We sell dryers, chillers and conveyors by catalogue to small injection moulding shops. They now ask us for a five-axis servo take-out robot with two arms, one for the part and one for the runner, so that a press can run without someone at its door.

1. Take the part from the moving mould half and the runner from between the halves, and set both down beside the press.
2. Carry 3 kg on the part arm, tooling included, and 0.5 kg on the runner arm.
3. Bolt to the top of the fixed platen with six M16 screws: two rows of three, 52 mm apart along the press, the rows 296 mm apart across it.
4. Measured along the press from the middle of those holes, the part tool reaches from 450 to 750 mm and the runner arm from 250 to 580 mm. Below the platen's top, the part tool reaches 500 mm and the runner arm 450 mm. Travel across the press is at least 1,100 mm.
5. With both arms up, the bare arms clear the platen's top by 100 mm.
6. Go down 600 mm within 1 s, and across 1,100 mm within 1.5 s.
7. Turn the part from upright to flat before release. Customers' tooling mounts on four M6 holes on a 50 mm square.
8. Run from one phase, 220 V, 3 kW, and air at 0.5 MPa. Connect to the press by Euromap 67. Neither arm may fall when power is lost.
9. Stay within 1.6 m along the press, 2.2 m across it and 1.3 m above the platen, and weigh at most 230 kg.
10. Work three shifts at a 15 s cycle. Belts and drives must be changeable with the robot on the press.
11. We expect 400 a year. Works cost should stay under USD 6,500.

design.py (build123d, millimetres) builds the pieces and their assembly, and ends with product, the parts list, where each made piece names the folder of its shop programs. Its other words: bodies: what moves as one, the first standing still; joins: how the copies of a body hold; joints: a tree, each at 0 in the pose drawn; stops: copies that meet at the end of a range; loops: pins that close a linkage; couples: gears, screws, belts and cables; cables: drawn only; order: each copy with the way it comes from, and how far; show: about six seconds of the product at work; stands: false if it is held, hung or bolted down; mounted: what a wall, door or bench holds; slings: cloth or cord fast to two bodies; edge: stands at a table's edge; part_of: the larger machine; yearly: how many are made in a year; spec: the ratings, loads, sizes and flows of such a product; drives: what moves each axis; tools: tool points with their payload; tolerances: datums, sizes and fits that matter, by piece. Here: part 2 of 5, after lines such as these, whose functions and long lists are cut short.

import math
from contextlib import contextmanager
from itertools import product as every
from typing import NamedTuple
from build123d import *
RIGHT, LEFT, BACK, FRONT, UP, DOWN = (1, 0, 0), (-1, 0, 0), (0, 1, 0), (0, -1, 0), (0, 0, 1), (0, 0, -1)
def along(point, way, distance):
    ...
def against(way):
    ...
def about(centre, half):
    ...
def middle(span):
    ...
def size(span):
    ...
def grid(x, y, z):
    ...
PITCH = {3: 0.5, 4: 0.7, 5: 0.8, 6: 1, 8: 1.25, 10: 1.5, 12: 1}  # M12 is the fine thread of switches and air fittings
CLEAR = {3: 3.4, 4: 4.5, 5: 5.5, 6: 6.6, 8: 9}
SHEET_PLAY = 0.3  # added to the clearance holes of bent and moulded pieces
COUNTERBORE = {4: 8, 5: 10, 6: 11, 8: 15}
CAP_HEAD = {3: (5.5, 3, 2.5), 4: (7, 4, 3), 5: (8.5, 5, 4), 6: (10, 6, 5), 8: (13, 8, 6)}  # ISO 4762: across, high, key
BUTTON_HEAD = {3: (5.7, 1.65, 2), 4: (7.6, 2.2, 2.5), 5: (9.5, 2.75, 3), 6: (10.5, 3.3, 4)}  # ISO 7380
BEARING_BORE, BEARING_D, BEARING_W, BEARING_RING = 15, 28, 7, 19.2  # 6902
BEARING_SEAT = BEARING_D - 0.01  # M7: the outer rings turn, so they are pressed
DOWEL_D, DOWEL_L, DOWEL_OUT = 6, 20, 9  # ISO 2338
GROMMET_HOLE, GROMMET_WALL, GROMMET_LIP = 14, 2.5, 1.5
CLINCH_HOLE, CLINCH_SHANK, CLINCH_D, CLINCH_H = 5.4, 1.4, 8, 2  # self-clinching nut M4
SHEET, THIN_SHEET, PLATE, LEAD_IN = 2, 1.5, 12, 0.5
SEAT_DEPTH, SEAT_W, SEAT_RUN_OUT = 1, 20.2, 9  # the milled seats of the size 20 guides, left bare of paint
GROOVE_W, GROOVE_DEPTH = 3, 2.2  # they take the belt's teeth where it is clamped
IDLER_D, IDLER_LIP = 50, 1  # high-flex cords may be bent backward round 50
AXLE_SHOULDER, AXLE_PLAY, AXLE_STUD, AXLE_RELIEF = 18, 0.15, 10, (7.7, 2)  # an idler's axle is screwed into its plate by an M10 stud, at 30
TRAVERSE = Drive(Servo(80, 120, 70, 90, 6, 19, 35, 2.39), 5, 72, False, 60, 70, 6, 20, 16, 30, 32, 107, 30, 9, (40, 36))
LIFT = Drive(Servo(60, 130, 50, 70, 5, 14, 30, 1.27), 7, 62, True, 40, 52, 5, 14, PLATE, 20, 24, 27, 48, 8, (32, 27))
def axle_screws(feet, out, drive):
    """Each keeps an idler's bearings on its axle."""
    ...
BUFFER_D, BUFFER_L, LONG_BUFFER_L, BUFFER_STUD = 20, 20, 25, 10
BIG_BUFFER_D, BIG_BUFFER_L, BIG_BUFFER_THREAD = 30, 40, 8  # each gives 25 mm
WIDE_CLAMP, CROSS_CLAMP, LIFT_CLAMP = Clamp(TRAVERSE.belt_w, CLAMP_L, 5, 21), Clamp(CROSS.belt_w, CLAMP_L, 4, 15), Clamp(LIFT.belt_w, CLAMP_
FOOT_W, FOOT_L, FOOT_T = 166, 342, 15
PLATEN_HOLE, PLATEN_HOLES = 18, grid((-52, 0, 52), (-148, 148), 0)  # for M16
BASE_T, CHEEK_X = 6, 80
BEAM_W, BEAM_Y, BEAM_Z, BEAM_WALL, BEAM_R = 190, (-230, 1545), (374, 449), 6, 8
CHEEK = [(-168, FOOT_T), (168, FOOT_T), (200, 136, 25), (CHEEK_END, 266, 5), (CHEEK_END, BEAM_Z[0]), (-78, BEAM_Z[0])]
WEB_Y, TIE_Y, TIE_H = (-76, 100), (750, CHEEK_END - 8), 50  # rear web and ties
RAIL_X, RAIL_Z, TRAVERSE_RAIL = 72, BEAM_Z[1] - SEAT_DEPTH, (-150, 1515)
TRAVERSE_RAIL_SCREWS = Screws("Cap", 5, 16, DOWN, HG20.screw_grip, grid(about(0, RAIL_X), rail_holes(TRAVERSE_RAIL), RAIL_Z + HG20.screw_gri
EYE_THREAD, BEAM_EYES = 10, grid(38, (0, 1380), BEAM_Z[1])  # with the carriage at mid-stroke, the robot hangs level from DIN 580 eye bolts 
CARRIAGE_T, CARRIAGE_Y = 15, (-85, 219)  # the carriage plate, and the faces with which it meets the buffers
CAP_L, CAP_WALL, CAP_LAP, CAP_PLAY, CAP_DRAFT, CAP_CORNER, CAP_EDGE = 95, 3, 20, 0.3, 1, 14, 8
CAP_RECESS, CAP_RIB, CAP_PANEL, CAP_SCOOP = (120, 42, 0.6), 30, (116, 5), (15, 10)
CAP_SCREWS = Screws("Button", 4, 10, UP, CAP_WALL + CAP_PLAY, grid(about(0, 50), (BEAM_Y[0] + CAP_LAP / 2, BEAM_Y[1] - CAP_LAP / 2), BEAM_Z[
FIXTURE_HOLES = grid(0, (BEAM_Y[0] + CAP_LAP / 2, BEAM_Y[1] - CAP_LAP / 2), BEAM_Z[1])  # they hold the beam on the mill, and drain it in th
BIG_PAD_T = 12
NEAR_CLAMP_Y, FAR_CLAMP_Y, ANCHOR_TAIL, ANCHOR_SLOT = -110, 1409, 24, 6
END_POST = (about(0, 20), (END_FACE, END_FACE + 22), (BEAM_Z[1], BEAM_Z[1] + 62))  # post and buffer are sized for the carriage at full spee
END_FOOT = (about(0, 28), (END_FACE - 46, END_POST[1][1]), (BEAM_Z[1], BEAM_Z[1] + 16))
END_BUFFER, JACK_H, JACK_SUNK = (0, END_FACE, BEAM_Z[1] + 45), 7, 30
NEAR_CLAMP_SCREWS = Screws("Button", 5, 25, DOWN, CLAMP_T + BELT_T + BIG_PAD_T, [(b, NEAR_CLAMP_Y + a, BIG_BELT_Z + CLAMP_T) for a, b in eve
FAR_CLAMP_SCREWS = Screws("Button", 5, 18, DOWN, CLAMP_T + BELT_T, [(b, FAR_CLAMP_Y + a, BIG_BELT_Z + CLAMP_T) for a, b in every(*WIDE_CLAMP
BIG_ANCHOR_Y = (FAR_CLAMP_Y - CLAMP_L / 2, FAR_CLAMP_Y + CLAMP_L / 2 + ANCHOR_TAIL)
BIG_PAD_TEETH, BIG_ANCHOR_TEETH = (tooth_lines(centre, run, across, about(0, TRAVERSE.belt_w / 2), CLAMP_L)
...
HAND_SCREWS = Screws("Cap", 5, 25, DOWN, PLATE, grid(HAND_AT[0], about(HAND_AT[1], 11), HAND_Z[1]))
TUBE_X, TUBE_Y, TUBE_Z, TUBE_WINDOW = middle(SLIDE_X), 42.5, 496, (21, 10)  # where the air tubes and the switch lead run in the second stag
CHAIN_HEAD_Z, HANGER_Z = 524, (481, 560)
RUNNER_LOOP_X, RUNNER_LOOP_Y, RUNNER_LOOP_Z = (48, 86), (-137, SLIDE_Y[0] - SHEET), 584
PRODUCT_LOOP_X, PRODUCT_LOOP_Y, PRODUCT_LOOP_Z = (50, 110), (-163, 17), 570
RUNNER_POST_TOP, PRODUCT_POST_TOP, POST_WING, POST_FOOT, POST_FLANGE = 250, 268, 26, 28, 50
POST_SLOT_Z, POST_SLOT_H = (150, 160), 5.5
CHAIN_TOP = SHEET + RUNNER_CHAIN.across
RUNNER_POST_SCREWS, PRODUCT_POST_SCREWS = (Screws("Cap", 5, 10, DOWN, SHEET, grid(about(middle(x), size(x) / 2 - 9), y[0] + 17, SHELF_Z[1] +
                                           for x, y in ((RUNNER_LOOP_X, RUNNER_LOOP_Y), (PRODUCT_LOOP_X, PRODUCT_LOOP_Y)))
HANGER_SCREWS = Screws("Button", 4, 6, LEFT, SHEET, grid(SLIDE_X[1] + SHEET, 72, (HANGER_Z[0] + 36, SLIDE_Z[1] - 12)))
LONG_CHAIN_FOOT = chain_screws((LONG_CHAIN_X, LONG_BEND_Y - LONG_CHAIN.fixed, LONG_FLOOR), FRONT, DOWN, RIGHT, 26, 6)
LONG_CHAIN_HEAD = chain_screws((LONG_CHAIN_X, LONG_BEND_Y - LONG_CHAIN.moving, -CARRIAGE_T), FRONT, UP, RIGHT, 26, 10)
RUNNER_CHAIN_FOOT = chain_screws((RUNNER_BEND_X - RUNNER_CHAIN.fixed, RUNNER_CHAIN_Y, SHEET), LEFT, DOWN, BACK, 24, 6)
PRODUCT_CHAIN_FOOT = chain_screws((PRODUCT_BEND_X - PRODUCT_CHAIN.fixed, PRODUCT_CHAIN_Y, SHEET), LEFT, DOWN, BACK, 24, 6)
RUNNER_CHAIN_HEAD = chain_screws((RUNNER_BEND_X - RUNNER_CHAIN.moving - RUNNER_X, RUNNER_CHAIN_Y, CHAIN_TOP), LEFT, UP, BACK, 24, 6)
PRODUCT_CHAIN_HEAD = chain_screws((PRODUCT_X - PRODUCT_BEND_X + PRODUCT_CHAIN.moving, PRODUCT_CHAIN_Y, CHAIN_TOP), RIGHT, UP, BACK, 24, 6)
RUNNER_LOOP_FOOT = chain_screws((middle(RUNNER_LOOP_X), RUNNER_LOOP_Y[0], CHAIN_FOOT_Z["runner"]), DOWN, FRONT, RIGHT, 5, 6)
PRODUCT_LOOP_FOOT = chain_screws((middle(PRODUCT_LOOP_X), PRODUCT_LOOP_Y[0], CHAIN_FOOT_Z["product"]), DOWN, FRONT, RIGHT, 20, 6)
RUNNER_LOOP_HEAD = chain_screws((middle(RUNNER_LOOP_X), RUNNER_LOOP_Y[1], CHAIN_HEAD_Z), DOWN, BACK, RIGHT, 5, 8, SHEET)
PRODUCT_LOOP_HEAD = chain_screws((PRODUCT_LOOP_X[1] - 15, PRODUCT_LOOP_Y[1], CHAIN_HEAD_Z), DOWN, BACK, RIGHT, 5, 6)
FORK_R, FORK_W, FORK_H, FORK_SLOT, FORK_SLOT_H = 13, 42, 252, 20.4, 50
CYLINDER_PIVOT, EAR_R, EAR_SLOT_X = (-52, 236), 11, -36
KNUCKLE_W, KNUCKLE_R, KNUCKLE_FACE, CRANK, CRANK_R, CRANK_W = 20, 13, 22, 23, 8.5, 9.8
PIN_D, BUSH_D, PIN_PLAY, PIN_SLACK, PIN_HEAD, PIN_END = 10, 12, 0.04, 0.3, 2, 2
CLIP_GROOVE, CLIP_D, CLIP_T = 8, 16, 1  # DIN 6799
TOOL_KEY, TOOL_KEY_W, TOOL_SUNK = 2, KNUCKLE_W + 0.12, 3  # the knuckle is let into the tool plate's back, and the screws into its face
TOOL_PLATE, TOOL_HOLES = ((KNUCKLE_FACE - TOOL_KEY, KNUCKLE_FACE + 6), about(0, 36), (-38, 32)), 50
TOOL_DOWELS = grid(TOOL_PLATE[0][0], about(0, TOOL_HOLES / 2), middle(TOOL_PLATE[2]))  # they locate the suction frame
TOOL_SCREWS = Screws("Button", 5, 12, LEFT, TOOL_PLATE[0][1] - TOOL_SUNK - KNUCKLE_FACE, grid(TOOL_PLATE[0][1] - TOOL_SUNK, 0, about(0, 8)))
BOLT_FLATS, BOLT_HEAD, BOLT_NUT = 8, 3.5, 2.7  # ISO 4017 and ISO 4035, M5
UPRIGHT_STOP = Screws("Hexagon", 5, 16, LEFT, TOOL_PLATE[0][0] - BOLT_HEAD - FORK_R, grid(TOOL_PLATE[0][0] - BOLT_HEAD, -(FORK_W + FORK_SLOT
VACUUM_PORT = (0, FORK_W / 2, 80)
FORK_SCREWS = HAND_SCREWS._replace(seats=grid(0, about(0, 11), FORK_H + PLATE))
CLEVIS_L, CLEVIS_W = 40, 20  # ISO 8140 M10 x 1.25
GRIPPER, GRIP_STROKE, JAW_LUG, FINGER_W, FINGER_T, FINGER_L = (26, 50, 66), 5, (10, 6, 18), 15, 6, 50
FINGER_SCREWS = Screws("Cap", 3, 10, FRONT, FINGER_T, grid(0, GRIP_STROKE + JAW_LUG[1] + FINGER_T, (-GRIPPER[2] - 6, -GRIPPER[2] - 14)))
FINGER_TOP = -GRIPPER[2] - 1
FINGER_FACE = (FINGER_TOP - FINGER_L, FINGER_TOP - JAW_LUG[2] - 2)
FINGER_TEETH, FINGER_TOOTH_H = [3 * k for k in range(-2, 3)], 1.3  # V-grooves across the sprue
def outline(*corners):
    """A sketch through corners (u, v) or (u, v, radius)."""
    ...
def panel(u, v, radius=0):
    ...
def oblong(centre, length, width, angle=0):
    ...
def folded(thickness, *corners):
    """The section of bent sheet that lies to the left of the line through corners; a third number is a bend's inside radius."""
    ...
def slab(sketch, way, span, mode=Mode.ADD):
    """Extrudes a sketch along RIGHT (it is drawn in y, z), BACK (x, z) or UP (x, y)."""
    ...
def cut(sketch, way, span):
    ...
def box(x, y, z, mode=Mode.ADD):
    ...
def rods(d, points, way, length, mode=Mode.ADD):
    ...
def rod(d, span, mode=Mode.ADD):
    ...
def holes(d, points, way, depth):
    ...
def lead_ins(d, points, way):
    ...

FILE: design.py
def bore(d, point, way, depth):
    """A fitted hole, with a lead-in at each mouth."""
    holes(d, [point], way, depth)
    lead_ins(d, [point], way)
    lead_ins(d, [along(point, way, depth)], against(way))


def dowel_holes(points, way, depth, blind=False):
    """Reamed H7; a blind hole is drilled a little deeper."""
    holes(DOWEL_D, points, way, depth)
    if blind:
        holes(DOWEL_D - 0.3, points, way, depth + 1.5)
    lead_ins(DOWEL_D, points, way)


def clearance(*sets, extra=0):
    for s in sets:
        holes(CLEAR[s.d] + extra, s.seats, s.way, s.grip)


def counterbores(screws, depth):
    holes(COUNTERBORE[screws.d], screws.seats, against(screws.way), depth)


def mouths(screws):
    return [along(p, screws.way, screws.grip) for p in screws.seats]


def tapped_through(wall, *sets):
    for s in sets:
        holes(s.d, mouths(s), s.way, wall)


def clinch_holes(*sets):
    for s in sets:
        holes(CLINCH_HOLE, mouths(s), s.way, SHEET)


def tooth_grooves(lines, way, depth=GROOVE_DEPTH):
    for start, end in lines:
        across = Vector(end) - Vector(start)
        extrude(Plane(origin=Vector(start) + across / 2, x_dir=across, z_dir=way) * oblong((0, 0), across.length + GROOVE_W, GROOVE_W), amount=depth, dir=way, mode=Mode.SUBTRACT)


def blind_thread(d, points, way, engaged):
    depth = math.ceil(engaged + 1.5 * PITCH[d])
    holes(d, points, way, depth)
    holes(d - PITCH[d], points, way, depth + 2 * PITCH[d])


def tapped(*sets):
    for s in sets:
        blind_thread(s.d, mouths(s), s.way, s.length - s.grip)


def spin(*corners):
    """Revolves corners (radius, z) about z."""
    revolve(Plane.XZ * outline(*corners), Axis.Z)


def drive_holes(mount):
    bore(mount.drive.pilot, mount.at, against(mount.out), mount.drive.plate)
    clearance(mount.gearbox_screws)
    holes(AXLE_STUD, mount.idlers, against(mount.out), mount.drive.plate)


def other_hand(part):
    with BuildPart() as mirrored:
        mirror(part, about=Plane.YZ)
    return mirrored.part


# ================================================================ base and traverse beam
def make_base_foot():
    with BuildPart() as foot:
        slab(panel(about(0, FOOT_W / 2), about(0, FOOT_L / 2), 3), UP, (0, FOOT_T))
        holes(PLATEN_HOLE, PLATEN_HOLES, UP, FOOT_T)
    return foot.part


def make_left_cheek():
    with BuildPart() as cheek:
        slab(outline(*CHEEK), RIGHT, (-CHEEK_X, BASE_T - CHEEK_X))
        tapped_through(BASE_T, CHEEK_SCREWS, REGULATOR_SCREWS, BASE_EARTH_SCREW)
    return cheek.part


def make_right_cheek():
    with BuildPart() as cheek:
        slab(outline(*CHEEK), RIGHT, (CHEEK_X - BASE_T, CHEEK_X))
    return cheek.part


def make_base_web():
    with BuildPart() as web:
        box(about(0, CHEEK_X - BASE_T), (0, BASE_T), (0, BEAM_Z[0] - FOOT_T))
    return web.part


def make_cheek_tie():
    with BuildPart() as tie:
        box(about(0, CHEEK_X - BASE_T), (0, BASE_T), (-TIE_H, 0))
    return tie.part


def hollow_section(u, v, wall, radius, way, span):
    slab(panel(u, v, radius), way, span)
    cut(panel((u[0] + wall, u[1] - wall), (v[0] + wall, v[1] - wall), max(radius - wall, 0)), way, span)


def seat_span(rail):
    return rail[0] - SEAT_RUN_OUT, rail[1] + SEAT_RUN_OUT


def make_traverse_beam():
    with BuildPart() as beam:
        hollow_section(about(0, BEAM_W / 2), BEAM_Z, BEAM_WALL, BEAM_R, BACK, BEAM_Y)
        for x in about(0, RAIL_X):
            cut(panel(about(x, SEAT_W / 2), seat_span(TRAVERSE_RAIL), SEAT_RUN_OUT), UP, (RAIL_Z, BEAM_Z[1]))
        tapped_through(BEAM_WALL, TRAVERSE_RAIL_SCREWS, CAP_SCREWS, NEAR_CLAMP_SCREWS, BIG_ANCHOR_SCREWS, END_POST_SCREWS, NEAR_POST_SCREWS, BEAM_DOG_SCREWS)
        holes(EYE_THREAD, BEAM_EYES, DOWN, BEAM_WALL)
        holes(CLEAR[6], FIXTURE_HOLES, DOWN, size(BEAM_Z))
    return beam.part


def cap_body(inset, mode):
    """The cap's mouth is at y = 0 and its end at -y; it tapers by the draft."""
    grow = CAP_PLAY + CAP_WALL - inset + CAP_LAP / 2 * math.tan(math.radians(CAP_DRAFT))
    half_w, half_h, length = BEAM_W / 2 + grow, size(BEAM_Z) / 2 + grow, CAP_L - inset
    with BuildPart() as shell:
        extrude(Plane.XZ * panel(about(0, half_w), about(0, half_h), BEAM_R + grow), amount=length, dir=FRONT, taper=CAP_DRAFT)
        corner, half_panel, sunk = CAP_CORNER - inset * 0.6, CAP_PANEL[0] / 2 + inset * 0.4, CAP_PANEL[1]
        fillet(shell.faces().sort_by(Axis.Y)[0].edges(), CAP_EDGE - inset)
        for side in (-1, 1):
            cut(outline((side * (half_w - corner - 2), -length - 2), (side * (half_w + 2), -length - 2), (side * (half_w + 2), corner + 2 - length)), UP, about(0, half_h + 1))
        cut(outline((-half_panel - sunk - 1, -length - 1), (half_panel + sunk + 1, -length - 1), (half_panel, sunk - length), (-half_panel, sunk - length)), UP, about(0, half_h + 1))
        run, drop = CAP_SCOOP
        for side in (-1, 1):  # the panel's edges fall away, between the corners' shoulders
            scoop = outline((-half_panel, side * (half_h - drop)), (half_panel, side * (half_h - drop)), (half_panel + drop, side * half_h), (-half_panel - drop, side * half_h))
            extrude(Plane.XZ.offset(length) * scoop, amount=math.hypot(run, drop), dir=(0, run, side * drop), mode=Mode.SUBTRACT)
    add(shell.part, mode=mode)


def cap_recess(height=2):
    """The ribbed recess in the cap's top."""
    top = size(BEAM_Z) / 2 + CAP_PLAY + CAP_WALL
    width, length, depth = CAP_RECESS
    with BuildPart() as recess:
        slab(panel(about(0, width / 2), (16 - CAP_L, 16 + length - CAP_L), 14), UP, (top - CAP_WALL, top + height))
        cap_body(depth, Mode.SUBTRACT)
        for x in (-CAP_RIB, 0, CAP_RIB):
            box(about(x, 2), (-CAP_L, 0), (0, top + height), Mode.SUBTRACT)
    return recess.part


def make_beam_cap(drilled=True):
    with BuildPart() as cap:
        cap_body(0, Mode.ADD)
        cap_body(CAP_WALL, Mode.SUBTRACT)
        add(cap_recess(), mode=Mode.SUBTRACT)
        if drilled:
            holes(CLEAR[4], grid(about(0, 50), -CAP_LAP / 2, -size(BEAM_Z) / 2 + 1), DOWN, 2 * CAP_WALL)
    return cap.part


def belt_pad(clamp, thickness, teeth=()):
    with BuildPart() as pad:
        box(about(0, clamp.length / 2), about(0, clamp.width / 2), (0, thickness))
        holes(CLEAR[clamp.screw], grid(*clamp.holes, 0), UP, thickness)
        tooth_grooves(teeth, DOWN)
    return pad.part


def make_traverse_belt_pad():
    return belt_pad(WIDE_CLAMP, BIG_PAD_T, BIG_PAD_TEETH)


def make_crosswise_belt_pad():
    return belt_pad(CROSS_CLAMP, PAD_T, PAD_TEETH)


def make_traverse_belt_anchor():
    with BuildPart() as anchor:
        box(about(0, WIDE_CLAMP.width / 2), BIG_ANCHOR_Y, (BEAM_Z[1], BEAM_Z[1] + BIG_PAD_T))
        tapped_through(BIG_PAD_T, FAR_CLAMP_SCREWS)
        tooth_grooves(BIG_ANCHOR_TEETH, DOWN)
        for x, y, z in BIG_ANCHOR_SCREWS.seats:
            cut(oblong((x, y), CLEAR[6] + ANCHOR_SLOT, CLEAR[6], 90), UP, (BEAM_Z[1], z))
        blind_thread(5, mouths(BIG_JACK), FRONT, BIG_JACK.length - BIG_JACK.grip + ANCHOR_SLOT / 2)
    return anchor.part


def make_end_post():
    with BuildPart() as post:
        slab(panel(*END_FOOT[:2], 3), UP, END_FOOT[2])
        slab(panel(*END_POST[:2], 3), UP, END_POST[2])
        clearance(END_POST_SCREWS, BIG_JACK)
        counterbores(BIG_JACK, JACK_SUNK)
        holes(BIG_BUFFER_THREAD, [END_BUFFER], BACK, size(END_POST[1]))
    return post.part


def make_near_post():
    with BuildPart() as post:
        box(*NEAR_POST)
        clearance(NEAR_POST_SCREWS)
        counterbores(NEAR_POST_SCREWS, HEAD_SUNK)
        blind_thread(BIG_BUFFER_THREAD, [NEAR_BUFFER], FRONT, BUFFER_STUD)
    return post.part


def make_buffer_post():
    """Its face looks along +x."""
    with BuildPart() as post:
        box((-POST_L, 0), about(0, POST_W / 2), (0, POST_H))
        clearance(POST_SCREWS)
        blind_thread(6, [(0, 0, POST_BUFFER)], LEFT, BUFFER_STUD)
    return post.part


def make_switch_dog():
    with BuildPart() as dog:
        box(about(0, DOG[0] / 2), about(0, DOG[1] / 2), (0, DOG[2]))
        clearance(DOG_SCREWS)
        counterbores(DOG_SCREWS, DOG[2])
    return dog.part


def make_tray_arm():
    low = LONG_TRAY_Z - ARM_T
    with BuildPart() as arm:
        slab(folded(ARM_T, (LONG_TRAY_X[0] + 4, low), (-CHEEK_X, low), (-CHEEK_X, low + ARM_H)), BACK, about(0, ARM_W / 2))
        clearance(TRAY_ARM_SCREWS, extra=SHEET_PLAY)
        tapped_through(ARM_T, TRAY_FLOOR_SCREWS)
    return arm.part


def make_traverse_tray():
    with BuildPart() as tray:
        slab(folded(SHEET, (LONG_TRAY_X[0], LONG_TRAY_Z + LONG_TRAY_LIP), (LONG_TRAY_X[0], LONG_TRAY_Z), (LONG_TRAY_X[1], LONG_TRAY_Z)), BACK, LONG_TRAY_Y)
        clinch_holes(SOCKET_FOOT_SCREWS, LONG_CHAIN_FOOT)
        clearance(LONG_TRAY_SCREWS, JUNCTION_SCREWS, extra=SHEET_PLAY)
    return tray.part


def make_junction_cover():
    left, right = JUNCTION_X
    with BuildPart() as cover:
        slab(folded(SHEET, (right, LONG_FLOOR + 0.5), (right, JUNCTION_TOP), (left, JUNCTION_TOP, JUNCTION_R), (left, LONG_FLOOR + 3)), BACK, JUNCTION_Y)
        clinch_holes(JUNCTION_SCREWS)
    return cover.part


def make_socket_plate():
    left, right, top = JUNCTION_X[0] + 5, JUNCTION_X[1] - 5, JUNCTION_TOP - 5
    with BuildPart() as plate:
        slab(folded(SHEET, (SOCKET_Y, top), (SOCKET_Y, LONG_FLOOR), (SOCKET_Y + 28, LONG_FLOOR)), RIGHT, (left, right))
        cut(outline((left, top - 14), (left + 14, top), (left, top)), BACK, about(SOCKET_Y, 3))
        cut(panel(about(SOCKET_X, SOCKET[0] / 2 + 0.5), about(SOCKET_Z, SOCKET[1] / 2 + 0.5), 1), BACK, about(SOCKET_Y, 3))
        holes(GROMMET_HOLE, [AIR_HOLE, EARTH_HOLE], BACK, SHEET)
        clinch_holes(SOCKET_SCREWS)
        clearance(SOCKET_FOOT_SCREWS, extra=SHEET_PLAY)
    return plate.part


# ================================================================ traverse carriage
def carriage_blank():
    with BuildPart() as blank:
        slab(outline(*CARRIAGE), UP, (-CARRIAGE_T, 0))
        cut(panel(*DRIVE_WINDOW, 6), UP, (-CARRIAGE_T, 0))
        cut(panel(*CABLE_WINDOW, 8), UP, (-CARRIAGE_T, 0))
        holes(SWITCH_HOLE, [(DOG_X, DOG_Y[0], 0)], DOWN, CARRIAGE_T)
    return blank.part


def make_carriage_plate():
    with BuildPart() as plate:
        add(carriage_blank())
        cut(panel(*BEAM_SEAT, BEAM_SEAT_R), UP, (-SEAT_DEPTH, 0))
        for x in about(0, RAIL_X):
            box(about(x, BLOCK_SEAT_W / 2), BLOCK_SEAT_Y, (-CARRIAGE_T, SEAT_DEPTH - CARRIAGE_T), Mode.SUBTRACT)
        holes(CLEAR[8], HANGING_HOLES, DOWN, CARRIAGE_T)
        clearance(BLOCK_SCREWS)
        counterbores(BLOCK_SCREWS, BLOCK_SUNK)
        tapped_through(CARRIAGE_T, BRACKET_SCREWS, TONGUE_SCREWS, CROSS_BEAM_SCREWS, TRAY_BEAM_SCREWS, LUG_SCREWS, CONTROLLER_SCREWS, SUPPLY_SCREWS, CONTACTOR_SCREWS, EARTH_SCREW, SHIELD_SCREWS, LONG_CHAIN_HEAD)
        dowel_holes(CROSS_BEAM_DOWELS, DOWN, CARRIAGE_T)
    return plate.part


def make_striker_lug():
    with BuildPart() as lug:
        box(*LUG)
        clearance(LUG_SCREWS)
        counterbores(LUG_SCREWS, HEAD_SUNK)
    return lug.part


def make_traverse_motor_plate():
    low, high = BRACKET_Z
    half = [(BRACKET_TONGUE, low, 12), (BRACKET_TONGUE, 0, 5.5), (BRACKET_HALF, 0), (BRACKET_HALF, BRACKET_EAR[1], 1), (*BRACKET_EAR, 6), (44, high, 10)]
    with BuildPart() as plate:
        slab(outline(*[(DRIVE_Y + c[0], *c[1:]) for c in half], *[(DRIVE_Y - c[0], *c[1:]) for c in half[::-1]]), RIGHT, BRACKET_X)
        drive_holes(TRAVERSE_MOUNT)
        clearance(BRACKET_SCREWS)
        tapped(PARTITION_SCREWS)
    return plate.part


def make_crosswise_beam():
    with BuildPart() as beam:
        hollow_section(CROSS_BEAM_Y, CROSS_BEAM_Z, BEAM_WALL, CROSS_BEAM_R, RIGHT, CROSS_BEAM_X)
        cut(panel(seat_span(CROSS_RAIL), about(TOP_RAIL_Y, SEAT_W / 2), SEAT_RUN_OUT), UP, (TOP_RAIL_Z, CROSS_TOP))
        cut(panel(seat_span(CROSS_RAIL), about(FRONT_RAIL_Z, SEAT_W / 2), SEAT_RUN_OUT), BACK, (CROSS_BEAM_Y[0], FRONT_RAIL_Y))
        tapped_through(BEAM_WALL, TOP_RAIL_SCREWS, FRONT_RAIL_SCREWS, CROSS_POST_SCREWS, ROOT_CLAMP_SCREWS, ANCHOR_SCREWS)
        clearance(CROSS_BEAM_SCREWS)
        counterbores(CROSS_BEAM_SCREWS, size(CROSS_BEAM_Z))
        holes(EYE_THREAD, [CROSS_EYE], DOWN, BEAM_WALL)
        dowel_holes(CROSS_BEAM_DOWELS, UP, BEAM_WALL)
    return beam.part


def make_beam_root_plate():
    with BuildPart() as plate:
        slab(panel((CROSS_BEAM_Y[0] + 3, CROSS_BEAM_Y[1] - 3), (CROSS_BEAM_Z[0] + 3, CROSS_TOP - 3), 4), RIGHT, (CROSS_BEAM_X[0] - BASE_T, CROSS_BEAM_X[0]))
    return plate.part


def make_beam_end_plate():
    front, back, low, top = CROSS_BEAM_Y[0] + 3, CROSS_BEAM_Y[1] - 3, CROSS_BEAM_Z[0] + 3, CROSS_TOP - 3
    tab, tab_top = about(CROSS_BELT_Y, 11), CROSS_TOP + PAD_T + 4
    with BuildPart() as plate:
        slab(outline((front, low, 4), (back, low, 4), (back, top, 4), (tab[1], top, 3), (tab[1], tab_top, 4), (tab[0], tab_top, 4), (tab[0], top, 3), (front, top, 4)), RIGHT, (CROSS_BEAM_X[1], CROSS_BEAM_X[1] + BASE_T))
        clearance(JACK, extra=SHEET_PLAY)
    return plate.part


def make_crosswise_belt_anchor():
    with BuildPart() as anchor:
        box(ANCHOR_X, about(CROSS_BELT_Y, CROSS_CLAMP.width / 2), (CROSS_TOP, CROSS_TOP + PAD_T))
        tapped_through(PAD_T, TIP_CLAMP_SCREWS)
        tooth_grooves(ANCHOR_TEETH, DOWN)
        for x, y, z in ANCHOR_SCREWS.seats:
            cut(oblong((x, y), CLEAR[5] + ANCHOR_SLOT, CLEAR[5]), UP, (CROSS_TOP, z))
        blind_thread(4, mouths(JACK), LEFT, 10)
    return anchor.part


def make_tray_beam():
    with BuildPart() as beam:
        hollow_section(TRAY_BEAM_Y, (0, TRAY_BEAM_H), TRAY_BEAM_WALL, TRAY_BEAM_R, RIGHT, TRAY_BEAM_X)
        clearance(TRAY_BEAM_SCREWS)
        counterbores(TRAY_BEAM_SCREWS, TRAY_BEAM_H)
    return beam.part


def make_tray_strap():
    with BuildPart() as strap:
        box(about(0, STRAP_W / 2), (TRAY_Y[0] - 3, TRAY_BEAM_Y[1]), (-STRAP_T, 0))
        tapped_through(STRAP_T, STRAP_TRAY)
    return strap.part


def make_crosswise_tray():
    with BuildPart() as tray:
        slab(folded(SHEET, (TRAY_Y[0], TRAY_LIP), (TRAY_Y[0], 0), (TRAY_Y[1], 0)), RIGHT, TRAY_X)
        clearance(TRAY_SCREWS, TONGUE_SCREWS, extra=SHEET_PLAY)
        clinch_holes(PANEL_SCREWS, RUNNER_CHAIN_FOOT, PRODUCT_CHAIN_FOOT)
        holes(GROMMET_HOLE, [AIR_INLET], UP, SHEET)
    return tray.part


def make_valve_panel():
    back, front, top = TRAY_Y[1], TRAY_Y[1] - PANEL_FLANGE, VALVE_TOP - THIN_SHEET
    with BuildPart() as sheet:
        slab(folded(SHEET, (back - PANEL_FOOT, SHEET), (back, SHEET), (back, top), (front, top)), RIGHT, (VALVE_X[0] + 3, VALVE_X[1] - 2))
        cut(panel(*LOOM_WINDOW, 6), BACK, (PANEL_Y, back))
        clearance(PANEL_SCREWS, SPACER_SCREWS, extra=SHEET_PLAY)
        clinch_holes(VALVE_COVER_SCREWS, MANIFOLD_SCREWS)
    return sheet.part


def make_valve_cover():
    with BuildPart() as cover:
        slab(folded(THIN_SHEET, (TRAY_Y[1], VALVE_TOP), (VALVE_FRONT, VALVE_TOP, VALVE_R), (VALVE_FRONT, 5)), RIGHT, VALVE_X)
        clearance(VALVE_COVER_SCREWS, extra=SHEET_PLAY)
    return cover.part


def make_valve_cover_end():
    front, top = VALVE_FRONT + THIN_SHEET, VALVE_TOP - THIN_SHEET
    with BuildPart() as end:
        slab(outline((front, SHEET + 1, 3), (TRAY_Y[1], SHEET + 1, 1), (TRAY_Y[1], top), (front, top, VALVE_R)), RIGHT, (VALVE_X[0], VALVE_X[0] + THIN_SHEET))
    return end.part


def make_io_board():
    with BuildPart() as board:
        slab(panel(about(0, BOARD[0] / 2), about(0, BOARD[1] / 2), 2), UP, (0, BOARD_T))
        holes(3.2, grid(about(0, BOARD_HOLES[0] / 2), about(0, BOARD_HOLES[1] / 2), 0), UP, BOARD_T)
    return board.part


def make_box_tray():
    (left, right), (front, back), bend = (BOX_X[0], PARTITION_X - 1), BOX_Y, 2 * SHEET
    plate, beam = (BRACKET_X[0] - 3, DRIVE_Y - BRACKET_HALF - 3), (CROSS_BEAM_X[0] - BASE_T - 3, CROSS_BEAM_Y[0] - 3)
    with BuildPart() as tray:
        slab(folded(SHEET, (front, BOX_TRAY_H), (front, 0), (back, 0), (back, BOX_TRAY_H)), RIGHT, (left + bend + 1, right))
        slab(folded(SHEET, (left, BOX_TRAY_H), (left, 0), (left + 3 * bend, 0)), BACK, (front + bend + 1, back - bend - 1))
        for wall in ((front, front + SHEET), (back - SHEET, back)):  # the walls close the corners, from above the bends up to the bezels
            box((left, left + bend + 1), wall, (bend + 2, HOOD_Z[0] - 1))
        box((left, left + SHEET), (front + SHEET + 0.5, back - SHEET - 0.5), (bend + 2, BOX_TRAY_H))
        cut(outline((right + 1, plate[1]), (*plate, 4), (plate[0], beam[1], 4), (*beam, 4), (beam[0], back + 1), (right + 1, back + 1)), UP, (0, BOX_TRAY_H))
        cut(panel(*CABLE_SLOT, 6), UP, (0, SHEET))
        cut(panel(*LOOM_WINDOW, 6), BACK, (front, front + SHEET))
        holes(GROMMET_HOLE, [SWITCH_INLET], FRONT, SHEET)
        clearance(CONTROLLER_SCREWS, SUPPLY_SCREWS, CONTACTOR_SCREWS, EARTH_SCREW, extra=SHEET_PLAY)
        clinch_holes(APRON_SCREWS, REAR_APRON_SCREWS, HOOD_SCREWS)
    return tray.part


def make_partition():
    """The control box's right wall, up to the hood; the motor plate closes its cut-out, and the crosswise beam its notch."""
    face, low, foot, pilot = (PARTITION_X, PARTITION_X + SHEET), 0.5, BRACKET_TONGUE + 1, TRAVERSE.pilot / 2 + 2
    half = [(foot, 0), (foot, 10, 3), (pilot, 20, 3), (pilot, TRAVERSE_MOUNT.at[2] + pilot + 1, 3)]
    with BuildPart() as wall:
        slab(folded(SHEET, (BOX_X[1] - 1, PARTITION_TOP), (PARTITION_X, PARTITION_TOP), (PARTITION_X, low)), BACK, (BOX_Y[0] + 1, BOX_Y[1] - 1))
        cut(outline(*[(DRIVE_Y + c[0], *c[1:]) for c in half], *[(DRIVE_Y - c[0], *c[1:]) for c in half[::-1]]), RIGHT, face)
        cut(panel((CROSS_BEAM_Y[0] - 1, BOX_Y[1] + 10), (-10, CROSS_TOP + 1), 3), RIGHT, face)
        clearance(PARTITION_SCREWS, extra=SHEET_PLAY)
    return wall.part


def make_hood():
    left, right = HOOD_X
    with BuildPart() as hood:
        slab(folded(THIN_SHEET, (right, HOOD_RIGHT_Z), (right, hood_top(right), HOOD_R - THIN_SHEET), (left, hood_top(left), HOOD_R - THIN_SHEET), (left, HOOD_Z[0])), BACK, HOOD_Y)
        clearance(HOOD_SCREWS, HOOD_EARTH_SCREW, extra=SHEET_PLAY)
    return hood.part

def bezel_body(inset):
    """The front bezel's outer shape, less inset; it closes in toward its face by the draft."""
    grow = BEZEL_WALL + 0.5 - inset
    left, right, mouth = HOOD_X[0] - grow, HOOD_X[1] + grow, BOX_Y[0] - BEZEL_WALL + BEZEL_D
    with BuildPart() as body:
        extrude(Plane.XZ.offset(-mouth) * outline((left, 0), (right, 0), (right, hood_top(right) + grow, HOOD_R + grow), (left, hood_top(left) + grow, HOOD_R + grow)), amount=BEZEL_D - inset, dir=FRONT, taper=1)
        fillet(body.faces().sort_by(Axis.Y)[0].edges().filter_by_position(Axis.Z, 20, 400), BEZEL_EDGE - inset)
    return body.part


def bezel_wells(d, depth, mode):
    with Locations(*[Plane(origin=(x, BOX_Y[0] - BEZEL_WALL - 1, z), z_dir=BACK).location for x, z in WELLS]):
        Cone(d / 2 + 0.35, d / 2, depth + 1, align=(Align.CENTER, Align.CENTER, Align.MIN), mode=mode)


def bezel_lower_rims():
    """They lean, so that the mould's halves shut on them."""
    face, mouth = BOX_Y[0], BOX_Y[0] + BEZEL_D
    cut(outline((face, -10), (mouth, -10), (mouth, HOOD_Z[0] - BEZEL_D * math.tan(math.radians(SHUT_OFF))), (face, HOOD_Z[0])), RIGHT, (-400, 50))


def bezel_shell(apron):
    """A bezel without its vents, lying at the front; apron: the span of the strip that hangs over the tray's wall."""
    face, low = (BOX_Y[0] - BEZEL_WALL, BOX_Y[0]), HOOD_Z[0] - BEZEL_APRON
    with BuildPart() as shell:
        add(bezel_body(0))
        add(bezel_body(BEZEL_WALL), mode=Mode.SUBTRACT)
        bezel_wells(WELL_D + 5, WELL_DEPTH + BEZEL_WALL, Mode.ADD)
        box(HOOD_X, (face[0] - 2, face[0]), (0, 400), Mode.SUBTRACT)
        add(bezel_body(0), mode=Mode.INTERSECT)
        bezel_wells(WELL_D, WELL_DEPTH, Mode.SUBTRACT)
        cut(outline((-400, -10), (50, -10), (50, HOOD_Z[0]), (apron[1], HOOD_Z[0], 2), (apron[1], low, 2), (apron[0], low, 2), (apron[0], HOOD_Z[0], 2), (-400, HOOD_Z[0])), BACK, (face[0] - 1, face[1]))
        bezel_lower_rims()
    return shell.part


def make_front_bezel():
    face, (seam_w, seam_l, seam_depth) = (BOX_Y[0] - BEZEL_WALL, BOX_Y[0]), BEZEL_SEAM
    column = VENT_PITCH * math.cos(math.radians(30))
    with BuildPart() as bezel:
        add(bezel_shell(APRON_X))
        holes(VENT_D, [(VENT_AT[0] + k * column, face[0], VENT_AT[1] - VENT_PITCH * (row + k % 2 / 2)) for k in range(VENT_COLUMNS) for row in range(VENT_ROWS)], BACK, BEZEL_WALL)
        for k in range(4):
            cut(oblong((LOUVRE_AT[0], LOUVRE_AT[1] - k * LOUVRE_PITCH), *LOUVRE), BACK, face)
        extrude(Plane.XZ.offset(-face[0]) * oblong((APRON_X[0] + seam_w, HOOD_Z[0] + seam_l / 2), seam_l, seam_w, 90), amount=seam_depth, dir=BACK, taper=20, mode=Mode.SUBTRACT)
        clearance(WELL_SCREWS, APRON_SCREWS, extra=SHEET_PLAY)
    return bezel.part


def make_rear_bezel():
    with BuildPart() as bezel:
        mirror(bezel_shell(REAR_APRON_X), about=Plane.XZ.offset(-middle(BOX_Y)))
        for centre in REAR_LOUVRES:
            cut(oblong(centre[:2], *LOUVRE), BACK, (BOX_Y[1], BOX_Y[1] + BEZEL_WALL))
        clearance(REAR_WELL_SCREWS, REAR_APRON_SCREWS, extra=SHEET_PLAY)
    return bezel.part


def make_tie_bar():
    with BuildPart() as bar:
        rod(TIE_BAR_D, (0, size(TIE_BAR_Y)))
        blind_thread(5, [(0, 0, 0)], UP, WELL_SCREWS.length - WELL_SCREWS.grip)
        blind_thread(5, [(0, 0, size(TIE_BAR_Y))], DOWN, WELL_SCREWS.length - WELL_SCREWS.grip)
    return bar.part


def make_drive_shield():
    front, back = SHIELD_Y
    with BuildPart() as shield:
        slab(folded(SHEET, (back, SHIELD_TOP - 26), (back, SHIELD_TOP), (front, SHIELD_TOP), (front, 20)), RIGHT, SHIELD_X)
        slab(folded(SHEET, (front - 26, 0), (front + SHEET, 0), (front + SHEET, 30)), RIGHT, (29, SHIELD_WALL_X))
        cut(outline((SHIELD_WALL_X, 10), (SHIELD_X[1] + 1, 10), (SHIELD_X[1] + 1, SHIELD_TOP + 1), (SHIELD_NOTCH[0], SHIELD_TOP + 1), (SHIELD_NOTCH[0], SHIELD_NOTCH[1], 3), (SHIELD_WALL_X, SHIELD_NOTCH[1])), BACK, (front - 1, front + 2 * SHEET + 2))
        clearance(SHIELD_SCREWS, extra=SHEET_PLAY)
    return shield.part


# ================================================================ idlers and sheaves; origin: on the axis, at the plate
def roller(rim, collar, width):
    """rim: the outside as corners (radius, z from the roller's near end)."""
    seat, land, deep, start = BEARING_SEAT / 2, BEARING_D / 2 - 1.5, IDLER_LIP + BEARING_W, collar - IDLER_LIP
    inside = [(seat + 0.5, width), (seat, width - 0.5), (seat, width - deep), (land, width - deep), (land, deep), (seat, deep), (seat, 0.5), (seat + 0.5, 0)]
    with BuildPart() as wheel:
        spin(*[(r, start + z) for r, z in rim + inside])
    return wheel.part


def idler(drive):
    r, w = IDLER_D / 2, drive.roller_w
    return roller([(r - 0.5, 0), (r, 0.5), (r, w - 0.5), (r - 0.5, w)], drive.collar, w)


def make_wide_idler():
    return idler(TRAVERSE)


def make_idler():
    return idler(LIFT)


def make_sheave():
    r, rim, flange, w = SHEAVE_D / 2, SHEAVE_RIM / 2, SHEAVE_FLANGE, SHEAVE_W
    return roller([(rim, 0), (rim, flange), (r, flange), (r, w - flange), (rim, w - flange), (rim, w)], SHEAVE_COLLAR, w)


def axle_seat(collar, length):
    """15 h6 for two 6902 bearings; the shoulder touches the inner ring only."""
    return [(AXLE_SHOULDER / 2, collar), (BEARING_BORE / 2, collar), (BEARING_BORE / 2, length - LEAD_IN), (BEARING_BORE / 2 - LEAD_IN, length)]


def idler_axle(drive):
    """Its stud draws a wide flange onto the plate; the flange has flats for the spanner."""
    (foot, flats), (neck, relief), stud, flange = drive.foot, AXLE_RELIEF, AXLE_STUD / 2, drive.collar - 2
    with BuildPart() as pin:
        spin((0, -drive.stud_l), (stud - 1, -drive.stud_l), (stud, 1 - drive.stud_l), (stud, -relief), (neck / 2, -relief), (neck / 2, 0), (foot / 2, 0), (foot / 2, flange), (AXLE_SHOULDER / 2, flange),
             *axle_seat(drive.collar, drive.pin_l), (0, drive.pin_l))
        for side in (-1, 1):
            box(about(0, foot / 2), (side * flats / 2, side * foot), (0, flange), Mode.SUBTRACT)
        tapped(axle_screws([(0, 0, 0)], UP, drive))
    return pin.part


def make_wide_idler_axle():
    return idler_axle(TRAVERSE)


def make_idler_axle():
    return idler_axle(LIFT)


def make_sheave_axle():
    with BuildPart() as pin:
        spin((CLEAR[6] / 2, 0), (AXLE_SHOULDER / 2, 0), *axle_seat(SHEAVE_COLLAR, SHEAVE_PIN_L), (CLEAR[6] / 2, SHEAVE_PIN_L))
    return pin.part


# ================================================================ arm carriage
def make_arm_plate():
    with BuildPart() as plate:
        slab(outline(*ARM_PLATE), BACK, ARM_PLATE_Y)
        drive_holes(LIFT_MOUNT)
        clearance(FRONT_BLOCK_SCREWS, DECK_SCREWS, BRIDGE_SCREWS, SIDE_PLATE_SCREWS)
        for dowel in SIDE_PLATE_DOWELS:
            bore(DOWEL_D, dowel, BACK, PLATE)
        for dowel in BRIDGE_DOWELS:
            bore(DOWEL_D, dowel, FRONT, PLATE)
    return plate.part


def make_deck():
    with BuildPart() as deck:
        box(*DECK)
        clearance(TOP_BLOCK_SCREWS)
        tapped(DECK_SCREWS)
        blind_thread(6, [BUMPER_AT], LEFT, BUFFER_STUD)
    return deck.part


def make_striker():
    r = STRIKER_D / 2
    with BuildPart() as striker:
        spin((0, -BUFFER_STUD), (2.3, -BUFFER_STUD), (3, 0.7 - BUFFER_STUD), (3, -2), (2.3, -2), (2.3, 0), (r, 0), (r, STRIKER_L - 1), (r - 1, STRIKER_L), (0, STRIKER_L))
        holes(4.5, [(-r, 0, STRIKER_L - 15)], RIGHT, STRIKER_D)  # for a tommy bar
    return striker.part


def make_crosswise_motor_plate():
    x, (low, high) = CROSS_MOUNT.at[0], MOTOR_PLATE_Z
    with BuildPart() as plate:
        slab(outline((x - 48, low, 10), (x + 48, low, 10), (x + 48, low + 30, 6), (x + 32, low + 46, 6), (x + 32, high, 4), (x - 32, high, 4), (x - 32, low + 46, 6), (x - 48, low + 30, 6)), BACK, MOTOR_PLATE_Y)
        drive_holes(CROSS_MOUNT)
        clearance(MOTOR_PLATE_SCREWS)
        for dowel in MOTOR_PLATE_DOWELS:
            bore(DOWEL_D, dowel, BACK, PLATE)
    return plate.part


def make_bridge():
    with BuildPart() as bridge:
        box(*BRIDGE)
        tapped(BRIDGE_SCREWS, MOTOR_PLATE_SCREWS)
        dowel_holes(BRIDGE_DOWELS, BACK, DOWEL_OUT + 2, blind=True)
        dowel_holes(MOTOR_PLATE_DOWELS, FRONT, DOWEL_OUT + 2, blind=True)
    return bridge.part


def make_side_plate():
    with BuildPart() as plate:
        box(*SIDE_PLATE)
        clearance(OUTER_BLOCK_SCREWS, YOKE_SCREWS)
        tapped(SIDE_PLATE_SCREWS)
        dowel_holes(SIDE_PLATE_DOWELS, FRONT, DOWEL_OUT + 2, blind=True)
    return plate.part


def make_yoke():
    with BuildPart() as yoke:
        box(*YOKE)
        cut(panel(*YOKE_WINDOW, 6), BACK, YOKE[1])
        tapped(YOKE_SCREWS, SHELF_SCREWS)
    return yoke.part


def shelf(loop_x, front, post_screws, slots=()):
    (post_left, post_right), yoke_back, neck = JAW_X, YOKE[1][1], YOKE[1][0] - 14
    left, right = loop_x[0] - 4, loop_x[1] + 4
    with BuildPart() as plate:
        slab(outline((YOKE[0][0] + 2, yoke_back, 2), (YOKE[0][0] + 2, YOKE[1][0], 2), (left - 24, neck - 12, 8), (left, neck - 40, 8), (left, front, 2), (right, front, 2), (right, YOKE[1][0], 4),
                     (post_right, YOKE[1][0], 4), (post_right, FRONT_STRAND - 1, 2), (post_left, FRONT_STRAND - 1, 2), (post_left, yoke_back, 3)), UP, SHELF_Z)
        for y in slots:
            cut(oblong((middle(loop_x), y), size(loop_x) - 8, 10), UP, SHELF_Z)
        clearance(SHELF_SCREWS, STRAND_POST_SCREWS)
        tapped_through(size(SHELF_Z), post_screws)
        holes(SWITCH_HOLE, [(*ARM_SWITCH, SHELF_Z[0])], UP, size(SHELF_Z))
    return plate.part


def make_runner_shelf():
    front = RUNNER_LOOP_Y[0] - 52
    return shelf(RUNNER_LOOP_X, front, RUNNER_POST_SCREWS, (front + 14, front + 34))


def make_product_shelf():
    return other_hand(shelf(PRODUCT_LOOP_X, PRODUCT_LOOP_Y[0] - SHEET, PRODUCT_POST_SCREWS))


def make_strand_post():
    with BuildPart() as post:
        box(*STRAND_POST)
        clearance(POST_JAW_SCREWS)
        tapped(STRAND_POST_SCREWS)
    return post.part


def make_strand_jaw():
    """Its heel stands beside the doubling belt; the origin is on the face that it is screwed to."""
    heel = DOUBLING_X[1] + 0.5
    with BuildPart() as jaw:
        box(JAW_X, (0, JAW_T), about(0, JAW_L / 2))
        box((JAW_X[0], heel), (0, JAW_HEEL), about(0, JAW_L / 2), Mode.SUBTRACT)
        tooth_grooves(JAW_TEETH, BACK, JAW_HEEL + GROOVE_DEPTH)
        holes(4, grid(JAW_SCREW_X, 0, about(0, 12)), BACK, JAW_T)
    return jaw.part


def chain_post_wall(loop_x, face, top):
    """The upright that holds a vertical chain's fixed end, and its foot."""
    slab(folded(SHEET, (face - SHEET, top), (face - SHEET, SHELF_Z[1]), (face + POST_FOOT, SHELF_Z[1])), RIGHT, loop_x)


def make_runner_chain_post():
    face, (left, right), top = RUNNER_LOOP_Y[0], RUNNER_LOOP_X, RUNNER_POST_TOP
    lane, wall = about(RUNNER_CHAIN_Y, RUNNER_CHAIN.width / 2 - 2), right + 5
    with BuildPart() as post:
        chain_post_wall(RUNNER_LOOP_X, face, top)
        slab(folded(SHEET, (left - 5, face + POST_WING), (left - 5, face - SHEET), (left + 5, face - SHEET)), UP, (SHELF_Z[1] + 12, top))
        slab(folded(SHEET, (right - 5, face - SHEET), (wall - SHEET, face - SHEET), (wall - SHEET, lane[0])), UP, (CHAIN_TOP + 8, top))
        slab(folded(SHEET, (wall - SHEET, CHAIN_TOP + 20), (wall - SHEET, CHAIN_TOP), (wall + POST_FLANGE - 6, CHAIN_TOP)), BACK, lane)
        for z in POST_SLOT_Z:
            cut(oblong((middle(RUNNER_LOOP_X), z), size(RUNNER_LOOP_X) - 8, POST_SLOT_H), BACK, (face - SHEET, face))
        clearance(RUNNER_POST_SCREWS, extra=SHEET_PLAY)
        clinch_holes(RUNNER_LOOP_FOOT, RUNNER_CHAIN_HEAD)
    return post.part


def make_product_chain_post():
    face, (left, right), top = PRODUCT_LOOP_Y[0], PRODUCT_LOOP_X, PRODUCT_POST_TOP
    lane, wall = (face + 2, PRODUCT_CHAIN_Y + PRODUCT_CHAIN.width / 2), left - 5
    with BuildPart() as post:
        chain_post_wall(PRODUCT_LOOP_X, face, top)
        slab(folded(SHEET, (right - 5, face - SHEET), (right + 5, face - SHEET), (right + 5, face + POST_WING)), UP, (SHELF_Z[1] + 12, top))
        slab(folded(SHEET, (wall, lane[1]), (wall, face - SHEET), (left + 5, face - SHEET)), UP, (CHAIN_TOP + 8, CHAIN_TOP + 34))
        slab(folded(SHEET, (wall - POST_FLANGE - 8, CHAIN_TOP), (wall + SHEET, CHAIN_TOP), (wall + SHEET, CHAIN_TOP + 20)), BACK, (lane[0] + 1, lane[1]))
        for z in POST_SLOT_Z:
            cut(oblong((middle(PRODUCT_LOOP_X) - 2, z), 46, POST_SLOT_H), BACK, (face - SHEET, face))
        clearance(PRODUCT_POST_SCREWS, extra=SHEET_PLAY)
        clinch_holes(PRODUCT_LOOP_FOOT, PRODUCT_CHAIN_HEAD)
    return other_hand(post.part)


# ================================================================ arm stages
def boss_roots(section, ports, radius):
    return [v for v in section.vertices() if any(abs(math.dist((v.X, v.Y), p) - radius) < 0.01 and abs(v.Y - p[1]) > 0.01 for p in ports)]


def first_stage_section():
    (left, right), (front, back), wall = STAGE_X, STAGE_Y, STAGE_WALL
    with BuildSketch() as section:
        add(panel(about(0, STAGE_FACE), STAGE_Y, 2))
        add(panel((left - BELT_GUARD[0], left + wall), (back - BELT_GUARD[1], back), 1))
        add(outline((left + wall, front + STAGE_FRONT_WALL, 0.8), (right - wall, front + STAGE_FRONT_WALL, 0.8), (right - wall, INNER_RAIL_Y - 10, 1), (right - STAGE_PAD, INNER_RAIL_Y - 7, 1), (right - STAGE_PAD, back - wall, 0.5), (left + wall, back - wall, 1),
                    (left + wall, OUTER_RAIL_Y + 10, 1), (left + STAGE_PAD, OUTER_RAIL_Y + 7, 1), (left + STAGE_PAD, OUTER_RAIL_Y - 7, 1), (left + wall, OUTER_RAIL_Y - 10, 1)), mode=Mode.SUBTRACT)
        with Locations(*STAGE_PORTS):
            Circle(PORT_BOSS)
            Circle(PORT_D / 2, mode=Mode.SUBTRACT)
        fillet(boss_roots(section, STAGE_PORTS, PORT_BOSS), 1.5)
    return section.sketch


def stage_seats(hand=1):
    """Each rail's seat: the middles of its round ends, on the extrusion's face."""
    return [grid(hand * side * STAGE_FACE, y, rail) for side, y, rail in ((-1, OUTER_RAIL_Y, OUTER_RAIL), (1, INNER_RAIL_Y, INNER_RAIL))]


def make_runner_first_stage():
    with BuildPart() as stage:
        slab(first_stage_section(), UP, STAGE_Z)
        for (x, y, low), (_, _, high) in stage_seats():
            cut(oblong((y, (low + high) / 2), high - low + STAGE_SEAT_W, STAGE_SEAT_W, 90), RIGHT, about(x, STAGE_SEAT))
        tapped_through(STAGE_PAD + STAGE_SEAT, OUTER_RAIL_SCREWS, INNER_RAIL_SCREWS, UPPER_SHEAVE_SCREW)
        cut(oblong((INNER_RAIL_Y, SHEAVE_Z[0]), CLEAR[6] + 2 * BELT_TAKE_UP, CLEAR[6], 90), RIGHT, (STAGE_X[1] - STAGE_PAD, STAGE_FACE))
        tapped_through(STAGE_FRONT_WALL + 2, LIFT_STOP_SCREWS)
        tapped(END_SCREWS, at_foot(END_SCREWS))
    return stage.part


def make_product_first_stage():
    return other_hand(make_runner_first_stage())


def make_end_plate():
    with BuildPart() as plate:
        slab(panel(*END_PLATE[:2], 2), UP, END_PLATE[2])
        clearance(END_SCREWS, BELT_POST_SCREWS, at_foot(SHEAVE_JACK))
        holes(LOCK_SCREW.d, LOCK_SCREW.seats, DOWN, LOCK_SCREW.length)
        holes(6, [TOP_BUFFER], UP, PLATE)
    return plate.part


def make_belt_post():
    with BuildPart() as post:
        box(*BELT_POST)
        tapped(BELT_POST_SCREWS, LIFT_CLAMP_SCREWS)
    return post.part


def make_sheave_nut():
    with BuildPart() as nut:
        box(*SHEAVE_NUT)
        tapped_through(size(SHEAVE_NUT[0]), LOWER_SHEAVE_SCREW)
        tapped(SHEAVE_JACK._replace(length=SHEAVE_JACK.length + BELT_TAKE_UP))
    return nut.part


def make_lift_stop():
    with BuildPart() as stop:
        box(*LIFT_STOP)
        clearance(LIFT_STOP_SCREWS)
        holes(6, [LIFT_STOP_BUFFER, *grid(about(0, STOP_POST[0]), *STOP_POST[1:])], DOWN, LIFT_STOP_T)  # a thread for the post at each end: it serves both arms
    return stop.part


def second_stage_section():
    (left, right), (front, back), wall = SLIDE_X, SLIDE_Y, SLIDE_WALL
    web = about(SLIDE_PORTS[0][1], 1.5)
    with BuildSketch() as section:
        add(panel(SLIDE_X, SLIDE_Y, 1.5))
        for span in ((front + wall, web[0]), (web[1], back - wall)):
            add(panel((left + wall, right - wall), span, 0.5), mode=Mode.SUBTRACT)
        add(panel(about(right, SLIDE_GROOVE[1]), SLIDE_GROOVE[0], 0.5), mode=Mode.SUBTRACT)
        with Locations(*SLIDE_PORTS):
            Circle(PORT_BOSS - 0.5)
            Circle(PORT_D / 2, mode=Mode.SUBTRACT)
        fillet(boss_roots(section, SLIDE_PORTS, PORT_BOSS - 0.5), 1)
    return section.sketch


def second_stage_span(arm):
    return SLIDE_Z[0] + HAND_RISE[arm], SLIDE_Z[1]


def second_stage(arm, hanger_screws):
    with BuildPart() as stage:
        slab(second_stage_section(), UP, second_stage_span(arm))
        for screws in (INNER_BLOCK_SCREWS, STRAND_BLOCK_SCREWS):
            clearance(screws)
            holes(7.5, [(SLIDE_X[1], y, z) for x, y, z in screws.seats], LEFT, SLIDE_WALL)  # to reach the screws
        cut(oblong((TUBE_X, TUBE_Z), *TUBE_WINDOW), BACK, (SLIDE_Y[0], SLIDE_Y[0] + SLIDE_WALL))
        tapped_through(SLIDE_WALL, hanger_screws)
        for z, way in zip(second_stage_span(arm), (UP, DOWN)):
            blind_thread(HAND_PLATE_SCREWS.d, [(x, y, z) for x, y in SLIDE_PORTS], way, HAND_PLATE_SCREWS.length - HAND_PLATE_SCREWS.grip)
    return stage.part


def make_runner_second_stage():
    return second_stage("runner", RUNNER_LOOP_HEAD)


def make_product_second_stage():
    return other_hand(second_stage("product", HANGER_SCREWS))


def make_stage_cap():
    with BuildPart() as cap:
        slab(panel(SLIDE_X, SLIDE_Y, 1.5), UP, STAGE_CAP_Z)
        clearance(STAGE_CAP_SCREWS)
    return cap.part


def make_strand_block():
    with BuildPart() as block:
        box(*STRAND_BLOCK)
        tooth_grooves(BLOCK_TEETH, FRONT)
        clearance(BLOCK_JAW_SCREWS)
        tapped(STRAND_BLOCK_SCREWS)
    return block.part


def make_hand_plate():
    with BuildPart() as plate:
        slab(outline(*HAND_PLATE), UP, HAND_Z)
        clearance(HAND_PLATE_SCREWS, HAND_SCREWS)
        cut(oblong((TUBE_X, TUBE_Y - 1), 24, 12), UP, HAND_Z)
    return plate.part


def make_runner_hanger():
    face, low = SLIDE_Y[0], HANGER_Z[0] + 1
    with BuildPart() as hanger:
        slab(folded(SHEET, (face - 34, low), (face, low), (face, HANGER_Z[1])), RIGHT, RUNNER_LOOP_X)
        cut(oblong((TUBE_X, TUBE_Z), *TUBE_WINDOW), BACK, (face - SHEET, face))
        clearance(RUNNER_LOOP_HEAD)
    return hanger.part


def make_product_hanger():
    side, face, low = SLIDE_X[1], PRODUCT_LOOP_Y[1], HANGER_Z[0]
    with BuildPart() as hanger:
        slab(folded(SHEET, (side, SLIDE_Y[1] - 2), (side, face), (PRODUCT_LOOP_X[1], face)), UP, (low + 8, HANGER_Z[1]))
        box((side, side + SHEET), (face + 8, SLIDE_Y[1] - 2), (HANGER_Z[1], SLIDE_Z[1]))
        slab(folded(SHEET, (face - 10, low), (face + SHEET, low), (face + SHEET, low + 16)), RIGHT, (side + 7, PRODUCT_LOOP_X[1]))
        slab(panel(PRODUCT_LOOP_X, (face - 36, face - 6), 3), UP, (low, low + SHEET))
        clearance(HANGER_SCREWS, extra=SHEET_PLAY)
        clinch_holes(PRODUCT_LOOP_HEAD)
    return other_hand(hanger.part)


# ================================================================ wrist and gripper
def make_wrist_fork():
    ear_x, ear_low, across = CYLINDER_PIVOT[0] - EAR_R, CYLINDER_PIVOT[1] - EAR_R, about(0, FORK_W / 2)
    with BuildPart() as fork:
        slab(outline((-FORK_R, 0), (FORK_R, 0), (FORK_R, FORK_H), (ear_x, FORK_H), (ear_x, ear_low, EAR_R), (-FORK_R, ear_low, 9)), BACK, across)
        rods(2 * FORK_R, [(0, across[0], 0)], BACK, FORK_W)
        cut(oblong((0, 0), 2 * FORK_SLOT_H, FORK_SLOT, 90), RIGHT, about(0, FORK_R + 1))
        box((ear_x, EAR_SLOT_X), about(0, FORK_SLOT / 2), (ear_low - 1, FORK_H), Mode.SUBTRACT)
        bore(PIN_D, (0, across[0], 0), BACK, FORK_W)
        bore(PIN_D, (CYLINDER_PIVOT[0], across[0], CYLINDER_PIVOT[1]), BACK, FORK_W)
        tapped(FORK_SCREWS, UPRIGHT_STOP._replace(length=UPRIGHT_STOP.length + 1))
        blind_thread(5, [VACUUM_PORT], FRONT, 5)
    return fork.part


def make_knuckle():
    across = about(0, KNUCKLE_W / 2)
    with BuildSketch() as hub:
        Circle(KNUCKLE_R)
        add(panel((0, KNUCKLE_FACE), about(0, KNUCKLE_R)))
    with BuildSketch() as crank:
        Circle(KNUCKLE_R)
        add(oblong((-CRANK / 2, -CRANK / 2), math.hypot(CRANK, CRANK) + 2 * CRANK_R, 2 * CRANK_R, 45))
        fillet([v for v in crank.vertices() if max(v.X, v.Y) < -0.5 and abs(math.hypot(v.X, v.Y) - KNUCKLE_R) < 0.01], 4.5)
    with BuildPart() as knuckle:
        slab(hub.sketch, BACK, across)
        slab(crank.sketch, BACK, about(0, CRANK_W / 2))
        bore(BUSH_D, (0, across[0], 0), BACK, KNUCKLE_W)
        bore(BUSH_D, (-CRANK, -CRANK_W / 2, -CRANK), BACK, CRANK_W)
        tapped(TOOL_SCREWS)
    return knuckle.part


def make_tool_plate():
    with BuildPart() as plate:
        slab(panel(*TOOL_PLATE[1:], 2), RIGHT, TOOL_PLATE[0])
        box((TOOL_PLATE[0][0], KNUCKLE_FACE), about(0, TOOL_KEY_W / 2), TOOL_PLATE[2], Mode.SUBTRACT)
        clearance(TOOL_SCREWS)
        counterbores(TOOL_SCREWS, TOOL_SUNK)
        for dowel in TOOL_DOWELS:
            bore(DOWEL_D, dowel, RIGHT, size(TOOL_PLATE[0]))
        holes(6, grid(TOOL_PLATE[0][0], about(0, TOOL_HOLES / 2), about(middle(TOOL_PLATE[2]), TOOL_HOLES / 2)), RIGHT, size(TOOL_PLATE[0]))  # M6, for the suction frame
    return plate.part


def headed_pin(grip):
    r, head, groove, start = (PIN_D - PIN_PLAY) / 2, PIN_D / 2 + PIN_HEAD, CLIP_GROOVE / 2, grip + PIN_SLACK
    end = start + CLIP_T + 0.05
    with BuildPart() as pin:
        spin((0, -PIN_HEAD), (head, -PIN_HEAD), (head, 0), (r, 0), (r, start), (groove, start), (groove, end), (r, end), (r, end + PIN_END - LEAD_IN), (r - LEAD_IN, end + PIN_END), (0, end + PIN_END))
    return pin.part


def make_wrist_pin():
    return headed_pin(FORK_W)


def make_clevis_pin():
    return headed_pin(CLEVIS_W)


def make_finger():
    seat, top, (tip, step) = GRIP_STROKE + JAW_LUG[1], FINGER_TOP, FINGER_FACE
    with BuildPart() as finger:
        slab(outline((seat, top), (seat + FINGER_T, top), (seat + FINGER_T, step - 8, 4), (seat + 1, tip), (GRIP_STROKE, tip), (GRIP_STROKE, step), (seat, step, 2.5)), RIGHT, about(0, FINGER_W / 2))
        holes(4.6, grid(-FINGER_W / 2, GRIP_STROKE - 1.2, [tip + 4 + 5 * k for k in range(4)]), RIGHT, FINGER_W)  # cradles for the sprue
        for x in FINGER_TEETH:
            cut(outline((x - FINGER_TOOTH_H, GRIP_STROKE), (x + FINGER_TOOTH_H, GRIP_STROKE), (x, GRIP_STROKE + FINGER_TOOTH_H)), UP, FINGER_FACE)
        clearance(FINGER_SCREWS)
    return finger.part


# ================================================================ bought parts
def hexagon(across_flats):
    with BuildSketch() as sketch:
        RegularPolygon(across_flats / 2, 6, major_radius=False)
    return sketch.sketch

def make_cap_screw(d, length):
    across, high, key = CAP_HEAD[d]
    with BuildPart() as screw:
        spin((0, -length), (d / 2, -length), (d / 2, 0), (across / 2, 0), (across / 2, high), (0, high))
        cut(hexagon(key), UP, (0.45 * high, high))
    return screw.part


def make_button_screw(d, length):
    across, high, key = BUTTON_HEAD[d]
    with BuildPart() as screw:
        spin((0, -length), (d / 2, -length), (d / 2, 0), (across / 2, 0), (across / 2, 0.3 * high), (0.36 * across, high), (0, high))
        cut(hexagon(key), UP, (0.35 * high, high))
    return screw.part


def make_stop_bolt():
    with BuildPart() as bolt:
        slab(hexagon(BOLT_FLATS), UP, (0, BOLT_HEAD))
        rod(UPRIGHT_STOP.d, (-UPRIGHT_STOP.length, 0))
    return bolt.part


def make_set_screw(length):
    with BuildPart() as screw:
        rod(5, (-length, 0))
        cut(hexagon(2.5), UP, (-2.5, 0))
    return screw.part
